We build handling robots and sell them through dealers, who install and service them. Makers of sheet-metal housings want a six-axis robot arm, on its own pedestal and with a vacuum gripper, to carry folded shells between their stations.

1. Volume: 1,500 a year.
2. Payload 180 kg at the tool face, tool included, throughout the working range. The load's centre lies up to 200 mm ahead of that face and 150 mm off its axis. Reach 2.7 m, from the first axis to the wrist's centre.
3. Speeds, from the floor up: 125, 115, 125, 182, 175 and 265 °/s.
4. It repeats a position within 0.3 mm.
5. The first axis turns at least 320° in all. The wrist bends 110° either way, and turns 300° either way about the forearm and about the tool's axis.
6. The gripper takes shells 1,000 to 1,200 mm wide and up to 25 kg by their two outer side walls. A shell stays held if air or power fails.
7. Tool face to ISO 9409-1-125-6-M10, for dealers' own tools.
8. The robot's mounting face stands 600 mm above the floor. Pedestal and fixed base keep within 1.2 by 1.0 m.
9. Complete mass at most 1,500 kg. A fork truck lifts it on tines of 150 by 60 mm, 980 mm apart between centres.
10. It runs from our present controller: 400 V three-phase, 5 kW. Air is at 6 bar. Protection IP54.
11. A dealer can change the tool's hose, or the whole wrist, with hand tools and a hoist, without opening the rest of the arm.
12. Works cost at most €30,000 without the controller. We machine, cut gears and assemble. Tooling is capped at €250,000, and our gear shop cuts gears for parallel shafts only.

## Design

## What 180 kg at 2.7 m asks of the joints

The payload weighs 1,766 N. The links are 1,150 mm from shoulder to elbow, then 300 mm up and 1,225 mm forward to the wrist's centre. The shoulder stands 325 mm ahead of the first axis and leans 76° forward. Reach is 325 + 1,150 sin 76° + √(1,225² + 300²) = 2,702 mm.

With the wrist bent so that the load's centre lies furthest out, that is 2.83 m from the shoulder, which makes 5.0 kN·m. I estimate the lower arm at 150 kg, the elbow with its motors at 170, the forearm at 55 and the wrist at 65. They add 5.4 kN·m, so the shoulder must hold 10.4 kN·m. The elbow must hold about 4.4.

## Keeping weight off the shoulder

| Question | Chosen | Alternative | Why it loses |
|---|---|---|---|
| Balance | Gas spring, 20 kN on a 0.239 m lever: 4.8 kN·m at full lean, and more as the gas is compressed | Counterweight 0.5 m behind the shoulder | 4,800 / (9.81 × 0.5) = nearly 1,000 kg; the mass limit is gone |
| Elbow motor | On the elbow axis | At the shoulder, with a parallel link | Takes only 25 kg × 9.81 × 1.12 m = 0.27 kN·m off the shoulder, and adds a lever, a rod and their joints |
| Wrist motors | Above the elbow, with shafts through the forearm | In the wrist | 31 kg moved 1.1 m outward adds 0.33 kN·m; the shoulder then holds 5.9 against 5.8 rated |
| Roll | Reducer at the forearm's front end | Reducer at the elbow, the whole tube turning | The hose rail could not be screwed to the tube |

With the spring, the shoulder's drive holds 10.4 − 4.8 = 5.6 kN·m.

## Six drives from two motors

Two motor sizes keep purchasing and dealers' spares simple: 35 N·m (88 peak) for axes 1 to 3, and 11.5 N·m (29 peak) for the wrist. Both reach 4,000 rpm. Drive torques below are at 85 % efficiency, or the reducer's limit if that is lower.

| Axis | Overall ratio | Motor rpm at target speed | Must hold, N·m | Rated / peak, N·m |
|---|---|---|---|---|
| Swing | 162 | 3,375 | none | 3,900 / 9,750 |
| Shoulder | 201 | 3,853 | 5,600 in front and behind | 5,800 / 14,500 |
| Elbow | 185 | 3,854 | 4,400 | 4,900 / 12,250 |
| Roll | 112 | 3,391 | 840 | 1,000 / 2,500 |
| Bend | 115 | 3,342 | 840 | 1,100 / 2,750 |
| Twist | 80 | 3,515 | 265 | 620 / 1,550 |

The reducers are cycloidal units with their own main bearings, so each link screws straight onto one. At full reach the swing reducer sees 10.4 + 620 kg × 9.81 × 0.325 m / 1,000 = 12.4 kN·m of tilt; its bearings take 20.

The swing motor stands beside the axis, which leaves the middle free for cables. Its gear pair sits ahead of the 36:1 reducer, so backlash is divided down: 0.24 mm / 135 mm / 36 × 2,702 mm = 0.13 mm at the wrist.

The first axis turns 360°, more than a fixed stop allows. A lug under the turret therefore tips a pivoted dog from one buffer to the other and stops at ±182°.

## Three shafts inside one forearm

Roll, bend and twist run on concentric shafts. The innermost is a 20 mm bar spanning 770 mm. It would whirl at about 4,100 rpm and turns at 2,800, so it needs no bearing in the middle.

The bend and twist shafts end in slip splines. These take up length and heat, and let the wrist come off by its twelve M10 flange screws. Lip seals at both ends keep the forearm dry.

Bevel gears turn the drive at the wrist. Our shop cannot cut them, so all six are stock mitre gears in two sizes.

The forearm tube is 148 mm outside and 128 inside at its slim part. It carries 2.6 kN·m there: 2.6 × 10⁶ / 140,000 mm³ = 19 MPa at rest, and about 52 at the elbow's peak torque.

## Iron, aluminium and the tooling cap

Metal dies for castings this large would use up the tooling money, so the castings are made in sand. Ductile iron suits the heavy links: it is over twice as stiff as aluminium at the same section, and cheap. Aluminium saves weight in the forearm tube, the motor plate and the gear case; the wrist's base and fork stay in iron for stiffness.

| Pieces | Material | Process |
|---|---|---|
| Base, turret, lower arm, elbow housing, wrist base, wrist fork, balancer eyes, fork brackets | Ductile iron | Sand cast, joint faces machined |
| Forearm, motor plate, gear case | Aluminium A356 | Sand cast, machined |
| Spur gears | 16MnCr5 | Turned, hobbed, case-hardened |
| Long shafts | 42CrMo4 | Tube or bar, turned, seal tracks hardened and ground |
| Cable tube in axis 1 | C45 | Turned, track hardened and ground |
| Pedestal | S235 | Cut plate and box tube, welded, then seats milled |
| Covers, cable guides | S235 | Laser-cut, folded where needed, powder coated |
| Gripper frame and arms | Aluminium 6061-T6 | Sawn or laser-cut, drilled in jigs |

Cast walls need cores, and the cores need windows. Bores and faces carry 3 mm of stock. The pedestal's seats are milled after welding, which would otherwise pull them out of flat.

Bought: motors, reducers, gas spring, bearings, seals, mitre gears, slides, cups, valves and connectors.

## Gripping a shell from both sides

Four pneumatic slides of 125 mm stroke carry six 90 mm cups, three to a wall. The cup faces stand 1,110 mm apart at mid-stroke, ±125 mm: 985 to 1,235 mm.

A 25 kg shell puts 245 / 6 = 41 N of shear on each cup, of 200 allowed. If its centre lies 250 mm off the cups' line, I estimate 59 N on the worst one. Check valves keep the vacuum for a time, and spring-applied locks hold each slide's rod with 750 N without air.

## Cables that follow every axis

The harness makes a slack loop in the base, twists in the tube of axis 1, and runs up outside the gas spring to the motors at the elbow. No motor wire goes further.

The tool's hose runs along a rail on the forearm. Beyond it, each wrist axis has its own slack loop between two clamps. The hose parts at a coupling in the rail, so it changes on its own.

## Building and servicing it

The order is base, swing reducer, turret, shoulder, lower arm, elbow, forearm and shafts. The wrist is built on a bench and slipped onto the splines. The gas spring is pinned empty and charged afterwards. The harness is laid with the base open, then the covers close on gaskets. The finished robot goes onto two dowels and eight M20 bolts, and the gripper follows.

## Check against the brief

| Need | Verdict |
|---|---|
| 1 Volume | Sand castings, jigs and stock sections suit 1,500 a year; capacity to be tested |
| 2 Payload | To be tested. Leaned 60° back with the forearm thrown over behind, the shoulder would hold 9.7 − 3.2 = 6.5 kN·m against 5.8 rated, so the controller stops it at 35°. There the payload makes 3.64 and the links 3.63, the spring takes 1.67, and the drive holds 5.6. This costs reach behind, 1.28 m from the first axis instead of 1.88; the swing brings the full reach round. In front it holds 5.6 too. Both rest on estimated masses, too near 5.8 to call met until the first links are weighed |
| 2 Reach | Met: 2,702 mm |
| 3 Speeds | Met by the motors: none exceeds 3,860 rpm. Full-load lifts at 115°/s hang on the power in need 10 |
| 4 Repeatability | To be tested; swing gears account for 0.13 mm, or 0.19 if tolerances open their backlash to 0.35 |
| 5 Swing | Met: 360° |
| 5 Bend | Met for the bare arm: ±130°. This gripper's frame, 1.38 m long, can meet the forearm first, so the controller bars every position that brings the two within 50 mm |
| 5 Turns | Twist met by the drive: ±360°. That the hose's 1,240 mm loop there follows to ±300° isn't shown, and must be worked out and tried. Roll missed for hose life: the axis turns ±360°, but beyond about ±200° I expect the hose to bend too tightly. Its loop between rail and wrist must be longer, and be tested at ±300° for wear and snagging |
| 6 Shells | Width met. Weight met at rest: about 59 N on the worst cup, of 200; how hard the arm may brake with a shell is still to be worked out. Hold without air missed, and without power not shown: once the ejectors stop, the vacuum leaks away in the end, after a time to be tested, so the arms need spring-closed catches round the shell's edges, to be tried on real shells |
| 7 Tool face | Met: threads, pin, centring bore and a rim of 160 mm. At 174, nearly flush with the reducer behind it, the rim would miss the standard by 14 |
| 8 Space | Met: 600 mm high, 1,003 by 854 mm without plugs |
| 9 Mass, lifting | Met, on an estimated 1,320 kg; fork openings 201 by 81 mm, 985 mm apart between centres |
| 10 5 kW, IP54 | To be tested. A full-load lift at full reach and speed takes 5,600 N·m × 2.0 rad/s / 0.85 efficiency = 13.2 kW; does the present controller give that for a moment? If not, it must slow such lifts, which then miss the 115°/s. For IP54, gaskets, lip seals and a membrane vent are drawn; the dust and splash tests are open |
| 11 Service | Met: hose coupling, and twelve wrist screws once the hose is unclamped |
| 12 Cost, tooling | Not costed: the sums against €30,000 a robot and €250,000 of tooling need suppliers' prices and our own hours. Sand castings, stock bevel gears and the gas spring in place of a larger shoulder drive serve it |

## What comes next

The model that follows has neither the shell catches nor the longer hose loop yet.

1. Before its release: both of these drawn; the hose loop at the tool's axis and the braking with a shell worked out; the costs added up; and the first links weighed.
2. Alongside, for the controller: its limits and barred positions set, and the answer on peak power.

design.py (build123d, millimetres) builds the pieces and their assembly, and ends with product, the parts list, where each made piece names the folder of its shop programs. Its other words: bodies: what moves as one, the first standing still; joins: how the copies of a body hold; joints: a tree, each at 0 in the pose drawn; stops: copies that meet at the end of a range; loops: pins that close a linkage; couples: gears, screws, belts and cables; followers: pushed along until they touch; order: each copy with the way it comes from, and how far; show: about six seconds of the product at work; stands: false if it is held, hung or bolted down; mounted: what a wall, door or bench holds; pushed: stays until it is moved on; yearly: how many are made in a year; spec: the ratings, loads, sizes and flows of such a product; drives: what moves each axis; tools: tool points with their payload; harnesses: wires and cables with their ends, holds and runs, cut to length; tolerances: datums, sizes and fits that matter, by piece. Part 1 of 7:

FILE: design.py
"""Six-axis handling robot, 180 kg payload, 2.7 m reach, on its pedestal and with a vacuum frame gripper.

Each link is drawn in a frame of its own on its joint: x forward, y to the robot's left, z up.
"""

import math
from bisect import bisect
from dataclasses import dataclass, replace
from functools import cache
from itertools import accumulate

from build123d import *


# ---------------------------------------------------------------- axes
PEDESTAL_H = 600
SHOULDER = Vector(325, 0, 650)
ARM_L = 1150
ELBOW_RISE = 300
FOREARM_L = 1225
WRIST_L = 225
POSE = {"swing": 30, "shoulder": -7.5, "elbow": 32.5, "roll": 100, "bend": 69, "twist": 63}
LIMITS = {"swing": (-180, 180), "shoulder": (-35, 76), "elbow": (-90, 86), "roll": (-360, 360), "bend": (-130, 130), "twist": (-360, 360)}

AT_BASE = Pos(0, 0, PEDESTAL_H) * Rot(0, 0, -90)
AT_TURRET = AT_BASE * Rot(0, 0, POSE["swing"])
AT_SHOULDER = AT_TURRET * Pos(SHOULDER)
AT_ARM = AT_SHOULDER * Rot(0, POSE["shoulder"], 0)
AT_ARM_TOP = AT_ARM * Pos(0, 0, ARM_L)
AT_ELBOW = AT_ARM_TOP * Rot(0, POSE["elbow"], 0)
AT_FOREARM = AT_ELBOW * Pos(0, 0, ELBOW_RISE)
AT_WRIST = AT_FOREARM * Pos(FOREARM_L, 0, 0) * Rot(POSE["roll"], 0, 0)
AT_FORK = AT_WRIST * Rot(0, POSE["bend"], 0)
AT_FLANGE = AT_FORK * Pos(WRIST_L, 0, 0) * Rot(POSE["twist"] + 180, 0, 0)  # z: the gripper's top, opposite the flange's pin

# ---------------------------------------------------------------- shop standards
X, Y, Z, ORIGIN = Vector(1, 0, 0), Vector(0, 1, 0), Vector(0, 0, 1), Vector(0, 0, 0)
STOCK = 3  # on the machined faces of castings
LEAD_IN, EDGE_BREAK = 0.8, 0.5
PITCH = {3: 0.5, 4: 0.7, 5: 0.8, 6: 1, 8: 1.25, 10: 1.5, 12: 1.75, 16: 2, 20: 2.5}
TAP_DRILL = {3: 2.5, 4: 3.3, 5: 4.2, 6: 5, 8: 6.8, 10: 8.5, 12: 10.2, 16: 14, 20: 17.5}
CLEARANCE = {3: 3.4, 4: 4.5, 5: 5.5, 6: 6.6, 8: 9, 10: 11, 12: 13.5, 16: 17.5, 20: 22}
COUNTERBORE = {5: 10, 6: 11, 8: 15, 10: 18, 12: 20, 16: 26, 20: 40}
CAP_HEAD = {3: (5.5, 2.5), 4: (7, 3), 5: (8.5, 4), 6: (10, 5), 8: (13, 6), 10: (16, 8), 12: (18, 10), 16: (24, 14), 20: (30, 17)}  # ISO 4762: head, key
KEYS = {15: (5, 5, 3), 20: (6, 6, 3.5), 24: (8, 7, 4), 35: (10, 8, 5)}  # DIN 6885-1 by shaft: width, height, depth in the shaft
TUBE_KEY = (8, 5, 3)  # DIN 6885-3, low form
BEARINGS = {"6902": (15, 28, 7), "6905": (25, 42, 9), "6205": (25, 52, 15), "6907": (35, 55, 10), "16007": (35, 62, 9), "6910": (50, 72, 12), "6011": (55, 90, 18), "6913": (65, 90, 13), "22209": (45, 85, 23)}  # bore, outside, width
NEEDLE_BEARING, PINION_NEEDLES = (17, 25, 16), (40, 47, 12)  # NK 17/16 and HK 4012
CLIPS = {28: (1.2, 29.4), 52: (2, 55), 55: (2, 58), 62: (2, 65)}  # DIN 472 by bore: width, groove
BACKLASH, SPLINE_PLAY, CLIP_PLAY = 0.12, 0.06, 0.05
TIGHT, SNUG, SEAL_GRIP = 0.02, 0.01, 0.08  # interference of a gear seat, of a bearing seat, and of a lip seal's rubber jacket
EASY = 0.05  # off the radius of spigots that slide into a register
TRACK = 0.12  # ground off a drawn bar or tube where a lip seal runs, once that is hardened
LIP_CONE = 20  # degrees of the lead-in where a seal's lip climbs a step
DRAW_GAP, END_FLOAT = 0.5, 0.2  # a shaft ends short of what its end screw clamps; a retainer stands off its bearing
CAST_GAP = 6  # between a gear and a cored wall


# ---------------------------------------------------------------- features
def across(way):
    """The two axes that lie square to an axis."""
    return (Y, Z) if abs(way.X) > 0.9 else (X, Z) if abs(way.Y) > 0.9 else (X, Y)


def polar(radius, angle, way=Z):
    u, v = across(way)
    return (u * math.cos(math.radians(angle)) + v * math.sin(math.radians(angle))) * radius


def spaced(count, start=0, without=()):
    return [start + 360 * k / count for k in range(count) if k not in without]


def ring_of(centre, way, radius, angles):
    return tuple(Vector(centre) + polar(radius, a, way) for a in angles)


def rod(d, start, end):
    start, end = Vector(start), Vector(end)
    return Solid.make_cylinder(d / 2, (end - start).length, Plane(start, z_dir=end - start))


def block(xs, ys, zs, radius=0, along=Axis.Z):
    """A box between limits, with the edges along one axis rounded."""
    (x0, x1), (y0, y1), (z0, z1) = sorted(xs), sorted(ys), sorted(zs)
    box = Solid.make_box(x1 - x0, y1 - y0, z1 - z0, Plane((x0, y0, z0)))
    return box.fillet(radius, box.edges().filter_by(along)) if radius else box


def corners(points):
    """A closed outline as (start, middle of the arc or None, end). A third number rounds a corner, or chamfers it if negative."""
    turns = []
    for before, here, after in zip([points[-1], *points], points, [*points[1:], points[0]]):
        p, size = Vector(*here[:2]), here[2] if len(here) > 2 else 0
        a, b = (Vector(*before[:2]) - p).normalized(), (Vector(*after[:2]) - p).normalized()
        half = math.radians(a.get_angle(b)) / 2
        leg = size / math.tan(half) if size > 0 else -size
        middle = p + (a + b).normalized() * (size / math.sin(half) - size) if size > 0 else None
        turns.append((p + a * leg, middle, p + b * leg))
    path = [part for turn, then in zip(turns, [*turns[1:], turns[0]]) for part in (turn, (turn[2], None, then[0]))]
    return [part for part in path if (part[0] - part[2]).length > 1e-6]


def outline(points, plane=Plane.XY):
    edges = [Edge.make_line(a, b) if m is None else Edge.make_three_point_arc(a, m, b) for a, m, b in corners(points)]
    face = Face(Wire(edges))
    return plane.location * (face if face.normal_at().Z > 0 else -face)


def both_sides(points):
    """An outline that is symmetric about its first axis, from one half."""
    return [*points, *((p[0], -p[1], *p[2:]) for p in reversed(points))]


def spin(profile, way=Z, at=ORIGIN, mode=Mode.ADD):
    """Revolves a profile of (radius, station) about an axis through a point."""
    radial = across(way)[0]
    revolve(outline(profile, Plane(at, x_dir=radial, z_dir=radial.cross(way))), Axis(at, way), mode=mode)


def slab(points, way, start, end, mode=Mode.ADD):
    """Extrudes an outline, given on the two axes across "way", between two stations."""
    u, v = across(way)
    extrude(outline(points, Plane(way * start, x_dir=u, z_dir=u.cross(v))), end - start, dir=way, mode=mode)


def sleeve(bore, outside, start, end, edge=0):
    """The profile of a plain ring."""
    return [(bore / 2, start, -edge), (outside / 2, start, -edge), (outside / 2, end, -edge), (bore / 2, end, -edge)]


@dataclass(frozen=True)
class Holes:
    """Like holes that enter at the points, against "way". sink: the depth of a counterbore above them. run_out: how far a blind one is drilled past its thread, if not 3 pitches."""
    points: tuple
    way: Vector
    d: float
    depth: float
    thread: bool = False
    blind: bool = False
    sink: float = 0
    sink_d: float = 0
    reamed: bool = False
    run_out: float = 0

    @property
    def drill(self):
        return TAP_DRILL[self.d] if self.thread else round(self.d - 0.3, 1) if self.reamed else self.d

    @property
    def drilled(self):
        return self.depth + (self.run_out or 3 * PITCH[self.d]) if self.thread and self.blind else self.depth

    def solids(self):
        steps = [(self.d, 0, self.depth)]
        steps += [(self.drill, self.depth, self.drilled)] if self.drilled > self.depth else []
        steps += [(self.sink_d, -self.sink, 0)] if self.sink else []
        return [rod(d, p - self.way * a, p - self.way * b) for p in self.points for d, a, b in steps]

    def threads(self):
        return [{"male": False, "d": self.d, "pitch": PITCH[self.d], "from": list(p), "to": list(p - self.way * self.depth)} for p in self.points]

    def moved(self, place):
        return replace(self, points=tuple(point(place, p) for p in self.points), way=heading(place, self.way))


@dataclass(frozen=True)
class Seat:
    """A round face or bore, cut from "way" down to the floor at "centre". inner: where the floor ends; cored: the casting leaves it hollow; fit: a register."""
    centre: Vector
    way: Vector
    d: float
    depth: float
    inner: float = 0
    cored: bool = False
    fit: bool = False
    boss: bool = False  # the inner circle is a spigot that stands

    def solids(self):
        top, r = self.centre + self.way * self.depth, self.d / 2
        cut = rod(self.d, self.centre, top)
        if self.boss:
            return [cut.cut(rod(self.inner, self.centre, top))]
        mouth = Solid.make_cone(r, r + LEAD_IN, LEAD_IN, Plane(top - self.way * LEAD_IN, z_dir=self.way))
        return [cut, mouth] if self.fit else [cut]

    def core(self):
        return rod(self.d - 2 * STOCK, self.centre + self.way * (STOCK if self.inner < self.d else -STOCK), self.centre + self.way * (self.depth + 2 * STOCK))


@dataclass(frozen=True)
class Flat:
    """A rectangular machined face at "centre", sized on the two axes across "way"."""
    centre: Vector
    way: Vector
    size: tuple
    depth: float = STOCK
    inner: tuple = (0, 0)  # an opening in its middle
    radius: float = 11
    entry: Vector = None  # a deep one is cleared in levels from here, where no metal stands

    def solids(self):
        u, v = across(self.way)
        a, b = self.size[0] / 2, self.size[1] / 2
        face = outline(both_sides([(-a, b, self.radius), (a, b, self.radius)]), Plane(self.centre, x_dir=u, z_dir=u.cross(v)))
        return [Solid.extrude(face, self.way * self.depth)]


@dataclass(frozen=True)
class Rim:
    """The broken outer edge of a face at "centre": a rectangle with round corners, or a circle if it has no size; "arc" keeps it between two angles."""
    centre: Vector
    way: Vector
    radius: float
    size: tuple = None
    arc: tuple = None

    def wire(self, grown, level):
        u, v = across(self.way)
        plane, r = Plane(self.centre + self.way * level, x_dir=u, z_dir=u.cross(v)), self.radius + grown
        if not self.size:
            return Wire.make_circle(r, plane)
        a, b = (side / 2 + grown for side in self.size)
        return outline(both_sides([(-a, b, r), (a, b, r)]), plane).outer_wire()

    def solids(self):
        low = self.wire(EDGE_BREAK, -2 * EDGE_BREAK)
        if self.arc:
            u, v = across(self.way)
            wedge = [self.centre + polar(self.radius + r * EDGE_BREAK, self.arc[0], self.way) + self.way * h * EDGE_BREAK for r, h in ((1, -2), (1, 1), (-2, 1))]
            return [Solid.revolve(Face(Wire.make_polygon(wedge)), self.arc[1] - self.arc[0], Axis(self.centre, u.cross(v)))]
        return [Solid.extrude(Face(low), self.way * 3 * EDGE_BREAK).cut(Solid.make_loft([low, self.wire(-2 * EDGE_BREAK, EDGE_BREAK)], ruled=True))]


@dataclass(frozen=True)
class Screws:
    """A set of screws: the points under their heads, the way the heads face, and the thickness that they clamp."""
    size: int
    length: int
    grip: float
    points: tuple
    way: Vector
    standard: str = "ISO4762"

    def clear(self, sink=0):
        return Holes(self.points, self.way, CLEARANCE[self.size], self.grip, sink=sink, sink_d=COUNTERBORE.get(self.size, 0))

    def tapped(self, through=0):
        depth = through or self.length - self.grip + 2 * PITCH[self.size]
        return Holes(tuple(p - self.way * self.grip for p in self.points), self.way, self.size, depth, thread=True, blind=not through)

    def moved(self, place):
        return replace(self, points=tuple(point(place, p) for p in self.points), way=heading(place, self.way))

    def places(self):
        return [Plane(p, z_dir=self.way).location for p in self.points]


def point(place, *p):
    return (place * Pos(*p)).position


def heading(place, way):
    return point(place, way) - place.position


def machine(*features):
    for feature in features:
        add(feature.solids(), mode=Mode.SUBTRACT)


def drilled(blank, holes):
    with BuildPart() as piece:
        add(blank)
        machine(*holes)
    return piece.part


def core_out(features):
    add([f.core() for f in features if isinstance(f, Seat) and f.cored], mode=Mode.SUBTRACT)


def bend(start, end, up, out, thick, radius):
    """A right-angle bend in sheet: it leaves the inner face's edge start-end toward "out" and turns toward "up"."""
    start, end = Vector(start), Vector(end)
    edge = Face(Wire.make_polygon([start, end, end - up * thick, start - up * thick]))
    revolve(edge, Axis(start + up * radius, out.cross(up)), 90)


# ---------------------------------------------------------------- sculpted bodies
def section(x, y0, y1, z0, z1, n, mid):
    """The outline across X at x, widest at height mid. n (above, below): 2 is an ellipse, 6 nearly square."""
    y, half, edges = (y0 + y1) / 2, (y1 - y0) / 2, []
    for high, power in zip((z1 - mid, z0 - mid), n):
        turns = [k * math.pi / 200 for k in range(201)]
        rise = [abs(math.sin(t)) ** (2 / power) if 0 < k < 200 else 0 for k, t in enumerate(turns)]
        fine = [(y + half * math.copysign(abs(math.cos(t)) ** (2 / power), math.cos(t)), mid + high * r) for t, r in zip(turns, rise)]
        run = [0, *accumulate(math.dist(a, b) for a, b in zip(fine, fine[1:]))]
        spots = [(bisect(run, s := run[-1] * k / 12) - 1, s) for k in range(1, 12)]
        between = [[a + (b - a) * (s - run[i]) / (run[i + 1] - run[i]) for a, b in zip(fine[i], fine[i + 1])] for i, s in spots]
        ways = [Vector(0, 0, math.copysign(run[-1] / 12, way * high)) for way in (1, -1)]
        edges.append(Edge.make_spline([Vector(x, *p) for p in (fine[0], *between, fine[-1])], ways, parameters=list(range(13)), scale=False))
    return Wire(edges)


def rounded(row, depth, how):
    """Rows that close an end over depth, as a "dome" or as a "barrel" about the section's height."""
    x, y0, y1, z0, z1, n, mid = row
    y, rows = (y0 + y1) / 2, []
    for f in (0.12, 0.2, 0.3, 0.4, 0.5, 0.6, 0.7, 0.8, 0.87, 0.93, 0.97, 0.99, 1):
        fz = f if how == "dome" else 1 - (1 - f) ** 4 * 1.3
        rows.append((x + depth * (1 - math.sqrt(1 - f * f)), y + (y0 - y) * f, y + (y1 - y) * f, mid + (z0 - mid) * fz, mid + (z1 - mid) * fz, n, mid))
    return rows


def even(rows, count):
    """Rows at even steps, on curves through the given ones that never overshoot."""
    flat = [(*r[:5], *(r[5] if isinstance(r[5], tuple) else (r[5], r[5])), r[6]) for r in rows]
    steps = [math.hypot(b[0] - a[0], max(abs(v - u) for u, v in zip(a[1:5], b[1:5]))) for a, b in zip(flat, flat[1:])]
    rates = [[(v - u) / h for u, v in zip(a, b)] for a, b, h in zip(flat, flat[1:], steps)]
    slopes = [rates[0], *([2 * p * q / (p + q) if p * q > 0 else 0 for p, q in zip(a, b)] for a, b in zip(rates, rates[1:])), rates[-1]]
    out = []
    for i in range(count):
        s, k = i * sum(steps) / (count - 1), 0
        while k < len(steps) - 1 and s > steps[k]:
            s, k = s - steps[k], k + 1
        t, h = s / steps[k], steps[k]
        r = [(1 + 2 * t) * (1 - t) ** 2 * a + t * (1 - t) ** 2 * h * p + t * t * (3 - 2 * t) * b + t * t * (t - 1) * h * q
             for a, b, p, q in zip(flat[k], flat[k + 1], slopes[k], slopes[k + 1])]
        out.append((*r[:5], (r[5], r[6]), r[7]))
    return out


def body(rows, wall=0, start=None, end=None, at=Plane.XY, count=16):
    """A smooth solid along X through rows (x, y0, y1, z0, z1, n, mid); with wall, the room inside it. start, end: (depth, how) closes that end."""
    rows = [(*r[:6], r[6] if len(r) > 6 else (r[3] + r[4]) / 2) for r in rows]
    near = [(rows[max(k - 1, 0)], rows[min(k + 1, len(rows) - 1)]) for k in range(len(rows))]
    rows = [(r[0], *(r[i] + wall * math.hypot(1, (b[i] - a[i]) / (b[0] - a[0])) * (1 if i % 2 else -1) for i in range(1, 5)), *r[5:]) for r, (a, b) in zip(rows, near)]
    if start:
        rows = rounded(rows[0], *start) + rows[1:]
    if end:
        rows = rows[:-1] + rounded(rows[-1], -end[0], end[1])[::-1]
    return Solid.make_loft([at * section(*r) for r in even(rows, count)])


UPRIGHT = Plane(ORIGIN, x_dir=Z, z_dir=Y)  # rows run along z, and give x, then y


# ---------------------------------------------------------------- teeth
def half_tooth(module, teeth, radius, play=BACKLASH):
    """Half the angle that an involute tooth of 20 degrees covers at a radius."""
    pitch_r, involute = module * teeth / 2, lambda a: math.tan(a) - a
    base_r = pitch_r * math.cos(math.radians(20))
    return (math.pi * module / 2 - play) / (2 * pitch_r) + involute(math.radians(20)) - involute(math.acos(min(base_r / radius, 1)))


def toothed(module, teeth, play=BACKLASH):
    """The outline of a spur gear, with a tooth on +x."""
    pitch_r = module * teeth / 2
    root, tip = pitch_r - 1.25 * module, pitch_r + module
    flank = [(r, math.degrees(half_tooth(module, teeth, r, play))) for r in (root, pitch_r - 0.6 * module, pitch_r, pitch_r + 0.5 * module, tip)]
    edges = []
    for a in spaced(teeth):
        rising, falling = [polar(r, a - h) for r, h in flank], [polar(r, a + h) for r, h in reversed(flank)]
        edges += [Edge.make_spline(rising), Edge.make_three_point_arc(rising[-1], polar(tip, a), falling[0]), Edge.make_spline(falling),
                  Edge.make_three_point_arc(falling[-1], polar(root, a + 180 / teeth), polar(root, a + 360 / teeth - flank[0][1]))]
    return Face(Wire(edges))


def meshed(place, teeth, origin, axis, own_teeth):
    """Where a gear stands that meshes with the one at "place": beside it on a like axis, or as a mitre gear on the same apex."""
    mitre = (origin - place.position).length < 1e-6
    offset = origin - place.position
    toward = axis if mitre else (offset - axis * offset.dot(axis)).normalized()
    back = heading(place, Z) if mitre else -toward
    tooth = heading(place, X)
    angle = math.degrees(math.atan2(toward.cross(tooth).dot(heading(place, Z)), toward.dot(tooth)))
    return Plane(origin, x_dir=back, z_dir=axis).location * Rot(0, 0, (180 - angle * teeth) / own_teeth)


def keyway(bore, key, start, end):
    """The slot in a hub, on +x."""
    width, height, depth = key
    add(block((0, bore / 2 + height - depth + 0.3), (-width / 2, width / 2), (start, end)), mode=Mode.SUBTRACT)


def key_in(shaft, key, start, end):
    """A round-ended parallel key in its seat on the +x side of a shaft."""
    width, height, depth = key
    return Solid.extrude(outline(both_sides([(start, width / 2, width / 2), (end, width / 2, width / 2)]), Plane((shaft / 2 - depth, 0, 0), x_dir=Z, z_dir=X)), X * height)


def key_seat(shaft, key, start, length):
    """A P9 seat."""
    return key_in(shaft, (key[0] - TIGHT, *key[1:]), start, start + length)


# ================================================================ servo motors (bought; shaft on +z from the flange face)
@dataclass(frozen=True)
class Motor:
    flange: float
    flange_t: float
    bolts: float
    screw: int
    pilot: float
    frame: float
    stator_end: float
    brake_end: float
    encoder_d: float
    encoder_end: float
    rotor_d: float
    shaft: float
    shaft_l: float
    sockets: tuple  # mouths of the power and the encoder socket
    out: Vector

    def screws(self, length):
        return Screws(self.screw, length, self.flange_t, ring_of(-Z * self.flange_t, Z, self.bolts / 2, spaced(4, 45)), -Z)


MAIN_MOTOR = Motor(180, 18, 200, 12, 114.3, 176, -160, -217, 86, -250, 108, 35, 79, (Vector(90, -45, -182), Vector(60, -45, -226)), -Y)
WRIST_MOTOR = Motor(130, 12, 145, 8, 110, 124, -118, -160, 56, -195, 76, 24, 55, (Vector(44, 0, -176), Vector(0, 44, -176)), -Z)
MOTOR_PILOT_H, MOTOR_SHOULDER, AIR_GAP = 4, 13, 1  # pilots, shafts and rotors
SOCKET_D = (26, 19)  # M23 power with brake, M17 encoder
MOTOR_SEAL = (30, 47, 7)  # keeps the gear grease from the wrist motors' windings and brakes
MAIN_MOTOR_SEAL = (41, 56, 7)  # likewise in motor 1; motors 2 and 3 stand behind the seals of their input gears


def motor_stator(m):
    half, r, seal = m.flange / 2, m.frame / 2, MAIN_MOTOR_SEAL if m is MAIN_MOTOR else MOTOR_SEAL
    with BuildPart() as stator:
        slab(both_sides([(-half, half, -half / 7), (half, half, -half / 7)]), Z, -m.flange_t, 0)
        spin([(0, MOTOR_PILOT_H), (m.pilot / 2 - EASY / 2, MOTOR_PILOT_H, -0.5), (m.pilot / 2 - EASY / 2, -1), (r, -1), (r, m.stator_end, -3), (0, m.stator_end)])
        if m is MAIN_MOTOR:  # cooling fins on two sides
            add([block((x - 2.5, x + 2.5), (side * (r - 12 - x * x / r / 2), side * r), (m.stator_end, -35)) for x in range(-50, 51, 10) for side in (1, -1)], mode=Mode.SUBTRACT)
        else:  # square lamination stack, notched for the screws
            add([block((-r - 1, r + 1), (-42, 42), (m.stator_end + 14, -22), 4), block((-42, 42), (-r - 1, r + 1), (m.stator_end + 14, -22), 4)])
        add(rod(seal[1], Z * (MOTOR_PILOT_H - seal[2]), Z * MOTOR_PILOT_H), mode=Mode.SUBTRACT)
        add([rod(m.rotor_d + 2 * AIR_GAP, Z * -22, Z * (m.stator_end + 18)), rod(m.shaft + 6.1, Z * MOTOR_PILOT_H, Z * m.stator_end)], mode=Mode.SUBTRACT)
        machine(m.screws(0).clear())
    return stator.part


def motor_rotor(m):
    r, neck = m.shaft / 2, m.shaft / 2 + 3
    with BuildPart() as rotor:
        spin([(0, m.shaft_l), (r, m.shaft_l, -LEAD_IN), (r, MOTOR_SHOULDER), (neck, MOTOR_SHOULDER), (neck, -22.5), (m.rotor_d / 2, -22.5), (m.rotor_d / 2, m.stator_end + 18.5),
              (neck, m.stator_end + 18.5), (neck, m.stator_end - 6), (m.rotor_d / 2, m.stator_end - 6), (m.rotor_d / 2, m.stator_end - 10), (6, m.stator_end - 10),
              (6, m.brake_end - 10), (m.encoder_d / 2 - 8, m.brake_end - 10), (m.encoder_d / 2 - 8, m.brake_end - 12), (0, m.brake_end - 12)])
        add(key_in(m.shaft, KEYS[m.shaft], MOTOR_SHOULDER + 4, m.shaft_l - 4))
        machine(shaft_thread(m))
    return rotor.part


def shaft_thread(m):
    return Holes((Z * m.shaft_l,), Z, 8, 24, thread=True, blind=True)


def motor_brake(m):
    r = m.frame / 2 - (12 if m is MAIN_MOTOR else 3)
    with BuildPart() as brake:
        cover = [(r, m.stator_end - 22, 12), (m.encoder_d / 2 + 13, m.brake_end, 6)] if m is MAIN_MOTOR else [(r, m.brake_end, 6)]
        spin([(r, m.stator_end), *cover, (7, m.brake_end), (7, m.stator_end - 10.5), (m.rotor_d / 2 + 2, m.stator_end - 10.5), (m.rotor_d / 2 + 2, m.stator_end)])
        for mouth, d in zip(m.sockets, SOCKET_D):
            if m is MAIN_MOTOR:
                add(block((max(mouth.X - 40, m.encoder_d / 2 + 2), mouth.X + 16), (-25, 25), (mouth.Z - 14, min(mouth.Z + 20, m.stator_end - 1)), 4))
            add(rod(d, mouth - m.out * 24, mouth))
        if m is MAIN_MOTOR:  # ribs across the end cover
            add([block((x - 2, x + 2), (-r, r), (m.brake_end, m.brake_end + 24)).cut(rod(m.encoder_d + 16, Z * m.encoder_end, ORIGIN)) for x in range(-60, 31, 10)], mode=Mode.SUBTRACT)
    return brake.part


def motor_encoder(m):
    r = m.encoder_d / 2
    with BuildPart() as cap:
        spin([(r, m.brake_end), (r, m.encoder_end, 7), (0, m.encoder_end), (0, m.brake_end - 14), (r - 5, m.brake_end - 14), (r - 5, m.brake_end)])
        if m is MAIN_MOTOR:  # lugs, with the heads of their screws
            add([rod(d, p, p - Z * height) for p in ring_of(Z * m.brake_end, Z, r + 1, spaced(4, 45)) for d, height in ((12, 22), (7, 26))])
    return cap.part


def make_main_stator(): return motor_stator(MAIN_MOTOR)
def make_main_rotor(): return motor_rotor(MAIN_MOTOR)
def make_main_brake(): return motor_brake(MAIN_MOTOR)
def make_main_encoder(): return motor_encoder(MAIN_MOTOR)
def make_wrist_stator(): return motor_stator(WRIST_MOTOR)
def make_wrist_rotor(): return motor_rotor(WRIST_MOTOR)
def make_wrist_brake(): return motor_brake(WRIST_MOTOR)
def make_wrist_encoder(): return motor_encoder(WRIST_MOTOR)


# ================================================================ standard parts
@cache
def make_screw(standard, size, length):
    r = size / 2
    with BuildPart() as screw:
        if standard == "ISO4017":
            spin([(0, 0), (r, 0), (r, -length, -0.6), (0, -length)])
            slab([tuple(polar(0.75 * size / math.cos(math.pi / 6), a))[:2] for a in spaced(6)], Z, 0, 0.625 * size)
        elif standard == "ISO10642":
            spin([(0, 0), (1.12 * size, 0), (r, -0.62 * size), (r, -length, -0.6), (0, -length)])
            slab([tuple(polar(0.36 * size, a))[:2] for a in spaced(6)], Z, -0.44 * size, 0, Mode.SUBTRACT)
        else:
            head, key = CAP_HEAD[size]
            spin([(0, size), (head / 2, size, -size / 10), (head / 2, 0), (r, 0), (r, -length, -0.6), (0, -length)])
            slab([tuple(polar(key / 2 / math.cos(math.pi / 6), a))[:2] for a in spaced(6)], Z, 0.45 * size, size, Mode.SUBTRACT)
    return screw.part


def turned(profile, way=Z):
    with BuildPart() as piece:
        spin(profile, way)
    return piece.part


@cache
def make_inner_ring(name):
    bore, outside, width = BEARINGS[name]
    return turned(sleeve(bore, bore + 0.32 * (outside - bore), 0, width))


@cache
def make_outer_ring(name):
    """The outer ring with its balls and shields."""
    bore, outside, width = BEARINGS[name]
    inside, rim = (bore + 0.32 * (outside - bore)) / 2 + 0.05, (outside - 0.32 * (outside - bore)) / 2
    return turned([(inside, 0.3), (rim, 0.3), (rim, 0), (outside / 2, 0), (outside / 2, width), (rim, width), (rim, width - 0.3), (inside, width - 0.3)])


@cache
def make_lip_seal(shaft, outside, width):
    """Its open side, toward the grease, looks along +z."""
    r, rim, t = shaft / 2, (outside + SEAL_GRIP) / 2, min(1.5, (outside - shaft) / 10, width / 4)
    return turned([(r, width - 1.4 * t), (r + t, 0), (rim, 0), (rim, width), (rim - t, width), (rim - t, t), (r + 1.7 * t, t), (r + 1.4 * t, width - 0.7 * t), (r, width - 0.7 * t)])


def facing_back(seal):
    """Turns a lip seal round in its seat."""
    return Pos(0, 0, seal[2]) * Rot(180, 0, 0)


@cache
def make_key(shaft, key, length):
    with BuildPart() as piece:
        add(key_in(shaft, key, 0, length))
    return piece.part


@cache
def make_washer(bore, outside, thick):
    return turned(sleeve(bore, outside, 0, thick))


END_WASHER_T = 5


def make_end_washer(outside, size=8, thick=END_WASHER_T):
    """Countersunk for an ISO 10642 screw."""
    bore, rim = 0.525 * size, 1.12 * size
    return turned([(bore, 0), (outside / 2, 0), (outside / 2, thick), (rim, thick), (bore, thick - rim + bore)])


@cache
def make_dowel(d, length):
    return turned([(0, 0), (d / 2, 0, -d / 10), (d / 2, length, -d / 10), (0, length)])


PIN_SHOULDER = (11, 2)


def make_diamond_pin(d, length):
    """Its lower half is ground for a press fit, up to a shoulder; its upper half is relieved, and locates along y only."""
    rim, top = PIN_SHOULDER[0] / 2, length / 2 + PIN_SHOULDER[1]
    with BuildPart() as pin:
        spin([(0, 0), (d / 2 + TIGHT / 2, 0, -d / 10), (d / 2 + TIGHT / 2, length / 2), (rim, length / 2), (rim, top), (d / 2, top), (d / 2, length, -d / 10), (0, length)])
        for side in (1, -1):
            slab([(side * d / 8, d / 2), (side * 0.4 * d, 0), (side * d / 8, -d / 2), (side * d, -d / 2), (side * d, d / 2)], Z, top, length, Mode.SUBTRACT)
    return pin.part


@cache
def make_circlip(bore):
    width, groove = CLIPS[bore]
    with BuildPart() as clip:
        spin(sleeve(0.86 * bore, groove, 0, width))
        add(block((0, bore), (-3, 3), (0, width)), mode=Mode.SUBTRACT)
    return clip.part


BUFFER_D, BUFFER_H, BUFFER_THREAD, BUFFER_STUD = 50, 25, 10, 14


def make_buffer():
    r = BUFFER_THREAD / 2
    return turned([(0, BUFFER_H), (BUFFER_D / 2, BUFFER_H, 3), (BUFFER_D / 2, 0), (r, 0), (r, -BUFFER_STUD, -0.6), (0, -BUFFER_STUD)])


def buffer_hole(at, way):
    return Holes((at,), way, BUFFER_THREAD, BUFFER_STUD + 3, thread=True, blind=True)


def plugs(points, way, through, size=10):
    """Grease ports, closed by screw plugs; the tap holes of the large ones also take the fixture's screws."""
    return Screws(size, size, 0, tuple(Vector(p) for p in points), way).tapped(through)


def radial_plugs(centre, axis, radius, angles, through, size):
    return [plugs([centre + polar(radius, a, axis)], polar(1, a, axis), through, size) for a in angles]


def make_grease_plug(size):
    with BuildPart() as plug:
        spin([(0, 0), (size / 2, 0), (size / 2, -size, -0.6), (0, -size)])
        slab([tuple(polar(0.29 * size, a))[:2] for a in spaced(6)], Z, -0.4 * size, 0, Mode.SUBTRACT)
    return plug.part


def home_hole(centre, axis, radius, angle):
    """One of the two holes across a joint that take the pins of the mastering gauge when the joint stands at zero"""
    return Holes((Vector(centre) + polar(radius + 1, angle, axis),), polar(1, angle, axis), 6, 10, blind=True, reamed=True)


# ================================================================ pedestal (z = 0 on the robot's seats)
PED_X, PED_Y, PED_TOP_T, PED_HOLE = (-435, 415), 375, 25, 450
PED_SKIM = 1  # milled off the robot's four seats once the pedestal is welded
PED_UNDER = PED_SKIM - PED_TOP_T
TUBE, TUBE_WALL, TUBE_R, RAIL_H, PED_INSET = 100, 5, 8, 80, 8
FOOT, FOOT_T, ANCHOR_D, ANCHOR_AT = 220, 20, 22, 80
GUSSET_W, GUSSET_H, GUSSET_T, GUSSET_CUT = 185, 170, 6, 105
LEG_L = PEDESTAL_H + PED_UNDER - FOOT_T
LEG_X = (PED_X[0] + PED_INSET + TUBE / 2, PED_X[1] - PED_INSET - TUBE / 2)
LEG_Y = PED_Y - PED_INSET - TUBE / 2
SIDE_RAIL_L, CROSS_RAIL_L = LEG_X[1] - LEG_X[0] - TUBE, 2 * LEG_Y - TUBE
BASE_SEAT, BASE_WASHER = 32, (21, 37, 3)
BASE_GRIP = BASE_SEAT + BASE_WASHER[2]
BASE_BOLTS = Screws(20, 55, BASE_GRIP, tuple(Vector(x, side * y, BASE_GRIP) for x, y in ((250, 185), (208, 228), (-228, 228), (-274, 228)) for side in (1, -1)), Z)
BASE_BOLT_SEATS = replace(BASE_BOLTS, grip=BASE_SEAT, points=tuple(p - Z * BASE_WASHER[2] for p in BASE_BOLTS.points))
BASE_DOWEL, BASE_DOWELS = (12, 40), (Vector(130, -250, 0), Vector(-150, -250, 0))
PED_SEATS = [Flat(Vector(x, side * 190, 0), Z, (length, 180), PED_SKIM) for x, length in ((190, 230), (-285, 380)) for side in (1, -1)]
PED_CORNER = 10
PED_RIMS = [Rim(Vector(sum(PED_X) / 2, 0, z), way, PED_CORNER, (PED_X[1] - PED_X[0], 2 * PED_Y)) for z, way in ((PED_UNDER, -Z), (PED_SKIM, Z))]
PED_HOLES = [BASE_BOLTS.tapped(-PED_UNDER), Holes(BASE_DOWELS, Z, BASE_DOWEL[0], -PED_UNDER, reamed=True)]
PED_FIXTURE = Holes(tuple(Vector(x, side * 60, PED_SKIM) for x in (-290, 270) for side in (1, -1)), Z, 8, PED_TOP_T)  # holes for the fixture


def pedestal_top_blank():
    with BuildPart() as top:
        slab(both_sides([(PED_X[0], PED_Y, PED_CORNER), (PED_X[1], PED_Y, PED_CORNER)]), Z, PED_UNDER, PED_SKIM)
        Cylinder(PED_HOLE / 2, 2 * PED_TOP_T, mode=Mode.SUBTRACT)
    return top.part


def make_pedestal_top(): return drilled(pedestal_top_blank(), [*PED_RIMS, *PED_SEATS, *PED_HOLES, PED_FIXTURE])


def box_tube(width, height, length):
    with BuildPart() as tube:
        with BuildSketch():
            RectangleRounded(width, height, TUBE_R)
            RectangleRounded(width - 2 * TUBE_WALL, height - 2 * TUBE_WALL, TUBE_R - TUBE_WALL, mode=Mode.SUBTRACT)
        extrude(amount=length)
    return tube.part


def make_pedestal_leg(): return box_tube(TUBE, TUBE, LEG_L)
def make_pedestal_side_rail(): return box_tube(TUBE, RAIL_H, SIDE_RAIL_L)
def make_pedestal_cross_rail(): return box_tube(TUBE, RAIL_H, CROSS_RAIL_L)


def make_pedestal_foot():
    with BuildPart() as foot:
        with BuildSketch():
            RectangleRounded(FOOT, FOOT, 15)
            with GridLocations(2 * ANCHOR_AT, 2 * ANCHOR_AT, 2, 2), Locations((0, 0)):
                Circle(ANCHOR_D / 2, mode=Mode.SUBTRACT)
            Circle(15, mode=Mode.SUBTRACT)  # vents and drains the leg
        extrude(amount=FOOT_T)
    return foot.part


def make_pedestal_gusset():
    with BuildPart() as gusset:
        slab([(0, 0, 4), (GUSSET_W, 0, 4), (GUSSET_W, GUSSET_CUT - GUSSET_H, 4), (GUSSET_W - GUSSET_CUT, -GUSSET_H, 4), (0, -GUSSET_H, 4)], Z, -GUSSET_T / 2, GUSSET_T / 2)
    return gusset.part


# ================================================================ base and axis 1
BASE_Y, BASE_FRONT, BASE_T, BASE_WALL = 270, 295, 34, 13  # foot plate and wall
DRUM_R, DRUM_H, DRUM_RING = 245, 195, 42
BOX_X, BOX_Y, BOX_H = (-500, -320), 240, 250
BOX_MID = sum(BOX_X) / 2
BOX_STEPS, STEP_Y, STEP_R = ((-298, 204), (-264, 184)), 92, 14  # the box's flanks step in toward the drum: the front and the side of each step
PANEL_T, PANEL_Y, PANEL_Z = 5, 215, (20, 235)
PANEL_MID = sum(PANEL_Z) / 2
GASKET_T, GASKET_GAP = 2, 1.6  # rubber sheet under lid, panel and floor cover, as cut and as squeezed
LID_Z, PANEL_BACK = BOX_H + GASKET_GAP, BOX_X[0] - GASKET_GAP
LID_OPENING, PANEL_OPENING = ((BOX_X[0] + 34, BOX_X[1] - 34), (-198, 198)), ((25 - PANEL_Y, PANEL_Y - 25), (PANEL_Z[0] + 18, PANEL_Z[1] - 18))
SWING_PILOT, SWING_FLANGE_R, SWING_FLANGE_TOP, SWING_CASE_TOP = 396, 236, 225, 269
SWING_BOTTOM, SWING_TOP, SWING_CARRIER, SWING_HOLLOW = 165, 278, 408, 132  # inside of the hollow reducer
SWING_CASE_SCREWS = Screws(16, 55, SWING_FLANGE_TOP - DRUM_H, ring_of(Z * SWING_FLANGE_TOP, Z, 219, spaced(16, 11.25)), Z)
SWING_PINION_AT = 195  # degrees round axis 1
SWING_CARRIER_SCREWS = Screws(16, 120, 94, ring_of(Z * (SWING_TOP - 94), Z, 164, spaced(18, SWING_PINION_AT + 10, (0, 17))), -Z)
# Screws stand all round, some 100 apart at most: the plates then bow by less than 0.1 of the gaskets' squeeze of 0.4
LID_ROW, PANEL_ROW = range(-204, 205, 102), range(-200, 201, 80)
LID_SCREWS = Screws(6, 16, PANEL_T + GASKET_GAP, tuple(Vector(x, y, LID_Z + PANEL_T) for x, ys in ((BOX_X[0] + 17, LID_ROW), (BOX_MID, (-214, 214)), (BOX_X[1] - 17, LID_ROW)) for y in ys), Z)
PANEL_SCREWS = Screws(6, 16, PANEL_T + GASKET_GAP, tuple(Vector(PANEL_BACK - PANEL_T, y, z) for z, ys in ((PANEL_Z[0] + 9, PANEL_ROW), (PANEL_MID, PANEL_ROW[::5]), (PANEL_Z[1] - 9, PANEL_ROW)) for y in ys), -X)
BASE_FLOOR, FLOOR_COVER_D, FLOOR_COVER_Z, FLOOR_OPENING = 26, 432, 12, 380  # cover of the harness room
FLOOR_SEAT_Z = FLOOR_COVER_Z + GASKET_GAP
FLOOR_SCREWS = Screws(6, 16, PANEL_T + GASKET_GAP, ring_of(Z * (FLOOR_COVER_Z - PANEL_T), Z, 205, spaced(16, 11.25)), -Z)
BOX_FLOOR = BASE_FLOOR - 4
BASE_EARTH_SCREW = Screws(5, 6, 1, (Vector(-400, -180, BOX_FLOOR + 1),), Z)  # on a spot that is masked from paint
SWING_RATIO = 36
SWING_PORTS = radial_plugs(Z * 212, Z, SWING_FLANGE_R, (45, 135), SWING_FLANGE_R - 180, 10)  # drains of reducer 1
# The stop of axis 1: a lug under the turret tips this dog over against a buffer, so that the axis turns 182 degrees each way
DOG_AT, DOG_T, DOG_R, DOG_L, DOG_LEAN, DOG_PIN, DOG_CHEEK, DOG_FRONT = Vector(-279, 0, 212), 25, 18, 76, 36, (20, 60), 23, -249
# As a buffer gives, the dog's tip lands on a cast nose above it, and so stays in the lug's way
DOG_NOSE_X, DOG_NOSE_Y, DOG_NOSE_TOP, DOG_SEAT_Y = (-313, -256), 73, 269, 110
DOG_PLACES = {side: Pos(DOG_AT) * Rot(-side * DOG_LEAN, 0, 0) for side in (1, -1)}
DOG_BUFFERS = [Plane(place * Plane((0, side * (DOG_R + BUFFER_H), 46), x_dir=X, z_dir=-Y * side).location) for side, place in DOG_PLACES.items()]
DOG_PIN_HOLE = Holes((Vector(DOG_FRONT, 0, DOG_AT.Z),), X, DOG_PIN[0] - 2 * TIGHT, DOG_PIN[1] + 3, blind=True, reamed=True)
DOG_SLOT = Flat(DOG_AT - Z * (DOG_R + 4), Z, (DOG_T + 2, 2 * DOG_CHEEK + 24), DOG_R + DOG_CHEEK + 4, entry=ORIGIN)  # milled between the cheeks
DOG_EYE = Holes((X * DOG_T / 2,), X, DOG_PIN[0] + 0.1, DOG_T, reamed=True)
BASE_DOWEL_HOLES = Holes(tuple(p + Z * BASE_T for p in BASE_DOWELS), Z, BASE_DOWEL[0], BASE_T, reamed=True)

BASE_CUTS = {
    "foot": [Flat(Vector(195, side * 195, 0), -Z, (240, 190)) for side in (1, -1)] + [Flat(Vector(-310, side * 195, 0), -Z, (420, 190)) for side in (1, -1)]
            + [Seat(Z * FLOOR_SEAT_Z, -Z, FLOOR_COVER_D + 6, FLOOR_SEAT_Z, FLOOR_OPENING, cored=True), FLOOR_SCREWS.tapped(BASE_FLOOR - FLOOR_SEAT_Z)],
    "top": [Seat(Z * DRUM_H, Z, 2 * DRUM_R + 4, STOCK, SWING_PILOT - 2 * STOCK), Seat(Z * (DRUM_H - DRUM_RING), Z, SWING_PILOT, DRUM_RING, SWING_PILOT, cored=True, fit=True),
            Flat(Vector(BOX_MID, 0, BOX_H), Z, (190, 490), inner=(100, 390)), DOG_SLOT, BASE_BOLT_SEATS.clear(sink=BASE_T - BASE_SEAT), SWING_CASE_SCREWS.tapped(), LID_SCREWS.tapped(),
            Flat(Vector(BOX_X[0], 0, PANEL_MID), -X, (2 * PANEL_Y + 12, PANEL_Z[1] - PANEL_Z[0] + 12))],
    "jig": [PANEL_SCREWS.tapped(BASE_WALL), BASE_EARTH_SCREW.tapped(), BASE_DOWEL_HOLES, DOG_PIN_HOLE, *(buffer_hole(p.origin, p.z_dir) for p in DOG_BUFFERS), home_hole(Z * 170, Z, DRUM_R, 90)],
    "fixture": [Holes(tuple(Vector(x, side * y, BASE_T) for x, y in ((60, 258), (-84, 256)) for side in (1, -1)), Z, 8, BASE_T)],  # holes for the fixture
}

@cache
def base_casting():
    with BuildPart() as base:
        slab(both_sides([(BOX_MID - 30, BOX_Y - 4), (BOX_X[1] + 15, BASE_Y, 80), (BASE_FRONT, BASE_Y, 40), (BASE_FRONT, 130, 20), (240, 105)]), Z, -STOCK, BASE_T)
        spin([(0, -STOCK), (DRUM_R, -STOCK), (DRUM_R, DRUM_H + STOCK), (0, DRUM_H + STOCK)])
        add(body([(60, -150, 150, -150, 186, 6), (200, -148, 148, -150, 186, 6), (240, -140, 140, -145, 182, 6), (254, -122, 122, -130, 168, 6)], count=8))
        add(block(BOX_X, (-BOX_Y, BOX_Y), (-STOCK, BOX_H + STOCK), 22))
        add(block((BOX_X[0] - STOCK, BOX_X[0] + 5), (-PANEL_Y - 1, PANEL_Y + 1), (PANEL_Z[0] - 1, PANEL_Z[1] + 1), 9, Axis.X))
        add(block((BOX_X[1] - 30, -150), (-150, 150), (0, DRUM_H - 8), 20, Axis.X))
        add(block((-290, -170), (-164, 164), (0, DRUM_H - 14), STEP_R))
        add([block((BOX_X[1] - 30, x), (side * STEP_Y, side * y), (0, BOX_H - 3), STEP_R) for x, y in BOX_STEPS for side in (1, -1)])
        add(block((-70, -30), (-BASE_Y - 14, 10 - BASE_Y), (0, BASE_T), 4))  # reference lug
        # the cheeks of the stop dog, and the seats of its buffers with their noses
        for x0, x1 in ((BOX_X[1] - 5, DOG_AT.X - DOG_SLOT.size[0] / 2 + STOCK), (DOG_AT.X + DOG_SLOT.size[0] / 2 - STOCK, DOG_FRONT)):
            slab([(-DOG_CHEEK, DRUM_H - 20), (DOG_CHEEK, DRUM_H - 20), *((side * DOG_CHEEK, DOG_AT.Z + DOG_CHEEK, DOG_CHEEK) for side in (1, -1))], X, x0, x1)
        for side, seat in zip(DOG_PLACES, DOG_BUFFERS):
            low, high = (seat.origin + Vector(0, side * math.sin(math.radians(DOG_LEAN)), math.cos(math.radians(DOG_LEAN))) * reach for reach in (-48, 28))
            slab([(low.Y, low.Z), (high.Y, high.Z, 4), (side * DOG_SEAT_Y, high.Z, 6), (side * DOG_SEAT_Y, low.Z)], X, BOX_X[1] - 5, DOG_FRONT)
            chin = high.Z + (abs(high.Y) - DOG_NOSE_Y) * math.tan(math.radians(DOG_LEAN))
            nose = [(side * DOG_NOSE_Y, chin, 2), (side * DOG_NOSE_Y, DOG_NOSE_TOP, 2), (side * DOG_SEAT_Y, DOG_NOSE_TOP, 6)]
            slab([(low.Y, low.Z), (high.Y, high.Z, 2), *nose, (side * DOG_SEAT_Y, low.Z)], X, *DOG_NOSE_X)
        # the feet stand proud of the underside
        add([block((-600, 600), (-400, 400), (-200, -STOCK)), block((-110, 90), (-400, 400), (-10, 8)), block((-600, 600), (-110, 110), (-10, 8))], mode=Mode.SUBTRACT)
        spin([(0, -10), (FLOOR_OPENING / 2, -10), (FLOOR_OPENING / 2, BASE_FLOOR), (DRUM_R - BASE_WALL, BASE_FLOOR, 12), (DRUM_R - BASE_WALL, DRUM_H - DRUM_RING - 22, 12), (SWING_PILOT / 2 - STOCK, DRUM_H - DRUM_RING), (0, DRUM_H - DRUM_RING)], mode=Mode.SUBTRACT)
        add([block((BOX_X[0] + BASE_WALL, BOX_X[1] - BASE_WALL), (BASE_WALL - BOX_Y, BOX_Y - BASE_WALL), (BOX_FLOOR, BOX_H - 22), 10),
             block(*LID_OPENING, (100, BOX_H + 10), 20),
             block((BOX_X[0] - 5, BOX_MID), *PANEL_OPENING, 15, Axis.X),
             block((BOX_X[1] - 20, -120), (-134, 134), (BASE_FLOOR, DRUM_H - DRUM_RING - 6), 12, Axis.X),
             block((-300, -175), (-151, 151), (BASE_FLOOR + 2, DRUM_H - DRUM_RING - 10), 12), block((120, 238), (-122, 122), (BASE_FLOOR + 2, 135), 20)], mode=Mode.SUBTRACT)
        add([block((BOX_X[1] - 30, x - BASE_WALL), (side * (STEP_Y + BASE_WALL), side * (y - BASE_WALL)), (BASE_FLOOR + 4, BOX_H - 24), 6) for x, y in BOX_STEPS for side in (1, -1)], mode=Mode.SUBTRACT)
        core_out(BASE_CUTS["top"] + BASE_CUTS["foot"])
    return base.part


def machined(casting, cuts):
    with BuildPart() as piece:
        add(casting)
        for features in cuts.values():
            add([solid for feature in features for solid in feature.solids()], mode=Mode.SUBTRACT)
    return piece.part


def make_base(): return machined(base_casting(), BASE_CUTS)


LID_OUTLINE = ((BOX_X[0] + 5, BOX_X[1] - 5), (10 - BOX_Y, BOX_Y - 10))


def make_box_lid():
    with BuildPart() as lid:
        add(block(*LID_OUTLINE, (LID_Z, LID_Z + PANEL_T), 15))
        machine(LID_SCREWS.clear())
    return lid.part


def make_lid_gasket():
    levels = (LID_Z - GASKET_T, LID_Z)
    with BuildPart() as gasket:
        add(block(*LID_OUTLINE, levels, 15))
        add(block(*LID_OPENING, levels, 20), mode=Mode.SUBTRACT)
        machine(replace(LID_SCREWS, grip=PANEL_T + GASKET_T).clear())
    return gasket.part


def make_swing_dog():
    with BuildPart() as dog:
        slab([(-DOG_R, -DOG_R, DOG_R), (DOG_R, -DOG_R, DOG_R), (DOG_R, DOG_L + DOG_R, DOG_R), (-DOG_R, DOG_L + DOG_R, DOG_R)], X, -DOG_T / 2, DOG_T / 2)
        machine(DOG_EYE)
    return dog.part


def make_swing_case():
    with BuildPart() as case:
        spin([(186, SWING_BOTTOM), (SWING_PILOT / 2 - EASY, SWING_BOTTOM, -1), (SWING_PILOT / 2 - EASY, DRUM_H), (SWING_FLANGE_R, DRUM_H), (SWING_FLANGE_R, SWING_FLANGE_TOP + 6, -2), (229, SWING_FLANGE_TOP + 6),
              (229, SWING_CASE_TOP - 8, 4), (215, SWING_CASE_TOP - 8), (215, SWING_CASE_TOP), (186, SWING_CASE_TOP), (186, 248), (180, 248), (180, 200), (186, 200)])
        add([Rot(0, 0, a) * block((204, 260), (-15, 15), (SWING_FLANGE_TOP, SWING_CASE_TOP), 12) for a in spaced(16, 11.25)], mode=Mode.SUBTRACT)
        machine(SWING_CASE_SCREWS.clear(), *SWING_PORTS)
    return case.part


def make_swing_carrier():
    r = SWING_HOLLOW / 2
    with BuildPart() as carrier:
        spin([(r, SWING_BOTTOM), (185.95, SWING_BOTTOM), (185.95, 199.9), (179.5, 199.9), (179.5, 248.1), (185.95, 248.1), (185.95, SWING_CASE_TOP + 1), (SWING_CARRIER / 2 - EASY, SWING_CASE_TOP + 1),
              (SWING_CARRIER / 2 - EASY, SWING_TOP, -1), (82, SWING_TOP), (82, 250), (r, 250)])
        machine(SWING_CARRIER_SCREWS.clear(sink=SWING_TOP - 94 - SWING_BOTTOM))
    return carrier.part


SWING_MODULE, SWING_TEETH, SWING_WHEEL_Z, SWING_WHEEL_W, SWING_WHEEL_WEB = 2.5, (24, 108), 291, 24, 14  # pinion and centre gear
SWING_WHEEL_BORE, GUIDE_TUBE = 120, (88, 100)
SWING_SEAL = (GUIDE_TUBE[1], SWING_WHEEL_BORE, 10)  # in the centre gear, on the guide tube
SWING_SEAL_Z = SWING_WHEEL_Z + SWING_WHEEL_WEB - SWING_SEAL[2]
SWING_WHEEL_SCREWS = Screws(8, 25, SWING_WHEEL_WEB, ring_of(Z * (SWING_WHEEL_Z + SWING_WHEEL_WEB), Z, 71, spaced(8)), Z)
SWING_WHEEL_PROFILE = [(SWING_WHEEL_BORE / 2, 0, -LEAD_IN), (SWING_MODULE * (SWING_TEETH[1] + 2) / 2, 0), (SWING_MODULE * (SWING_TEETH[1] + 2) / 2, SWING_WHEEL_W),
                       (118, SWING_WHEEL_W), (118, SWING_WHEEL_WEB, 2), (SWING_WHEEL_BORE / 2, SWING_WHEEL_WEB, -LEAD_IN)]
SWING_WHEEL_HOLES = SWING_WHEEL_SCREWS.moved(Pos(0, 0, -SWING_WHEEL_Z)).clear()


def make_swing_input():
    with BuildPart() as sun:
        spin([(GUIDE_TUBE[1] / 2 + 2, 200), (SWING_HOLLOW / 2 - 0.05, 200), (SWING_HOLLOW / 2 - 0.05, 250.1), (81, 250.1), (81, SWING_WHEEL_Z), (SWING_WHEEL_BORE / 2 - EASY / 2, SWING_WHEEL_Z),
              (SWING_WHEEL_BORE / 2 - EASY / 2, SWING_SEAL_Z, -LEAD_IN), (GUIDE_TUBE[1] / 2 + 2, SWING_SEAL_Z)])
        machine(SWING_WHEEL_SCREWS.tapped())
    return sun.part


def cut_teeth(module, teeth, start, end, play=BACKLASH):
    gaps = Face(Wire.make_circle(module * (teeth / 2 + 2)), [toothed(module, teeth, play).outer_wire()])
    extrude(Pos(0, 0, start) * gaps, end - start, dir=Z, mode=Mode.SUBTRACT)


def make_swing_wheel():
    with BuildPart() as wheel:
        spin(SWING_WHEEL_PROFILE)
        cut_teeth(SWING_MODULE, SWING_TEETH[1], 0, SWING_WHEEL_W)
        machine(SWING_WHEEL_HOLES)
    return wheel.part


@dataclass(frozen=True)
class Gear:
    """A spur gear on a keyed hub, along z: the hub from 0 to length, the teeth between two stations."""
    module: float
    teeth: int
    face: tuple
    length: float
    hub: float
    bore: float
    key: tuple
    journal: tuple = None  # diameter and length of a bearing seat at the start of the hub
    nose: float = 0  # diameter of a needle track beyond the teeth
    recess: tuple = None  # diameter and depth of a bearing seat in the start of the hub
    groove: tuple = None  # its circlip's groove: diameter, from, to
    sunk: tuple = None  # diameter and depth of the end washer's recess

    @property
    def profile(self):
        tip, hub, bore, (a, b) = self.module * (self.teeth + 2) / 2, self.hub / 2, self.bore / 2, self.face
        seat = [(self.journal[0] / 2, 0, -0.5), (self.journal[0] / 2, self.journal[1]), (hub, self.journal[1])] if self.journal else [(hub, 0, -0.5)]
        start = [(bore, self.recess[1]), (self.recess[0] / 2, self.recess[1]), (self.recess[0] / 2, 0, -0.5)] if self.recess else [(bore, 0, -0.5)]
        beyond = [(self.nose / 2, b), (self.nose / 2, self.length, -LEAD_IN)] if self.nose else [(hub, b, 1), (hub, self.length, -0.5)] if b < self.length else []
        end = [(self.sunk[0] / 2, self.length, -0.5), (self.sunk[0] / 2, self.keyed[1]), (bore, self.keyed[1])] if self.sunk else [(bore, self.length, -0.5)]
        return [*start, *(seat + [(hub, a, 1)] if a else []), (tip, a), (tip, b), *beyond, *end]

    @property
    def keyed(self):
        """The stretch of the bore, which has the keyway."""
        return self.recess[1] if self.recess else 0, self.length - (self.sunk[1] if self.sunk else 0)

    def part(self):
        with BuildPart() as gear:
            spin(self.profile)
            if self.groove:
                add(rod(self.groove[0], Z * self.groove[1], Z * self.groove[2]), mode=Mode.SUBTRACT)
            cut_teeth(self.module, self.teeth, *self.face)
            keyway(self.bore, self.key, *self.keyed)
        return gear.part


SWING_SEAT = 420
SWING_MOTOR_AT = polar(SWING_MODULE * sum(SWING_TEETH) / 2, SWING_PINION_AT)
SWING_PINION = Gear(SWING_MODULE, SWING_TEETH[0], (90, 114), 114, 53, MAIN_MOTOR.shaft, KEYS[35], journal=(BEARINGS["6910"][0] + SNUG, 78))
PINION_BEARING_AT = SWING_PINION.journal[1] - BEARINGS["6910"][2]  # it takes the tooth force off the motor's shaft
PINION_SEAT_Z, PINION_FLOOR = SWING_SEAT - MOTOR_SHOULDER - SWING_PINION.journal[1] - 2, SWING_TOP + 7  # the pocket's floor leaves the carrier's whole face for the sealant
SWING_MOTOR = Plane(SWING_MOTOR_AT + Z * SWING_SEAT, x_dir=-Y, z_dir=-Z).location


def make_swing_pinion(): return SWING_PINION.part()


TUBE_TOP, TUBE_BOTTOM, TUBE_COLLAR, TUBE_BORE = 372, 158, 108, 104  # keeps the grease off the harness
TUBE_TRACK, TUBE_SEAT = GUIDE_TUBE[1] - 0.04, TUBE_BORE + 0.09  # both ground: the seal's track, and the press seat in the turret
GUIDE_TUBE_PROFILE = [(GUIDE_TUBE[0] / 2, TUBE_BOTTOM, 2), (TUBE_TRACK / 2, TUBE_BOTTOM, -1.5), (TUBE_TRACK / 2, 320), (TUBE_SEAT / 2, 320, -LEAD_IN), (TUBE_SEAT / 2, TUBE_TOP - 12),
                      (TUBE_COLLAR / 2, TUBE_TOP - 12), (TUBE_COLLAR / 2, TUBE_TOP, -1), (GUIDE_TUBE[0] / 2, TUBE_TOP, 5)]


def make_guide_tube(): return turned(GUIDE_TUBE_PROFILE)
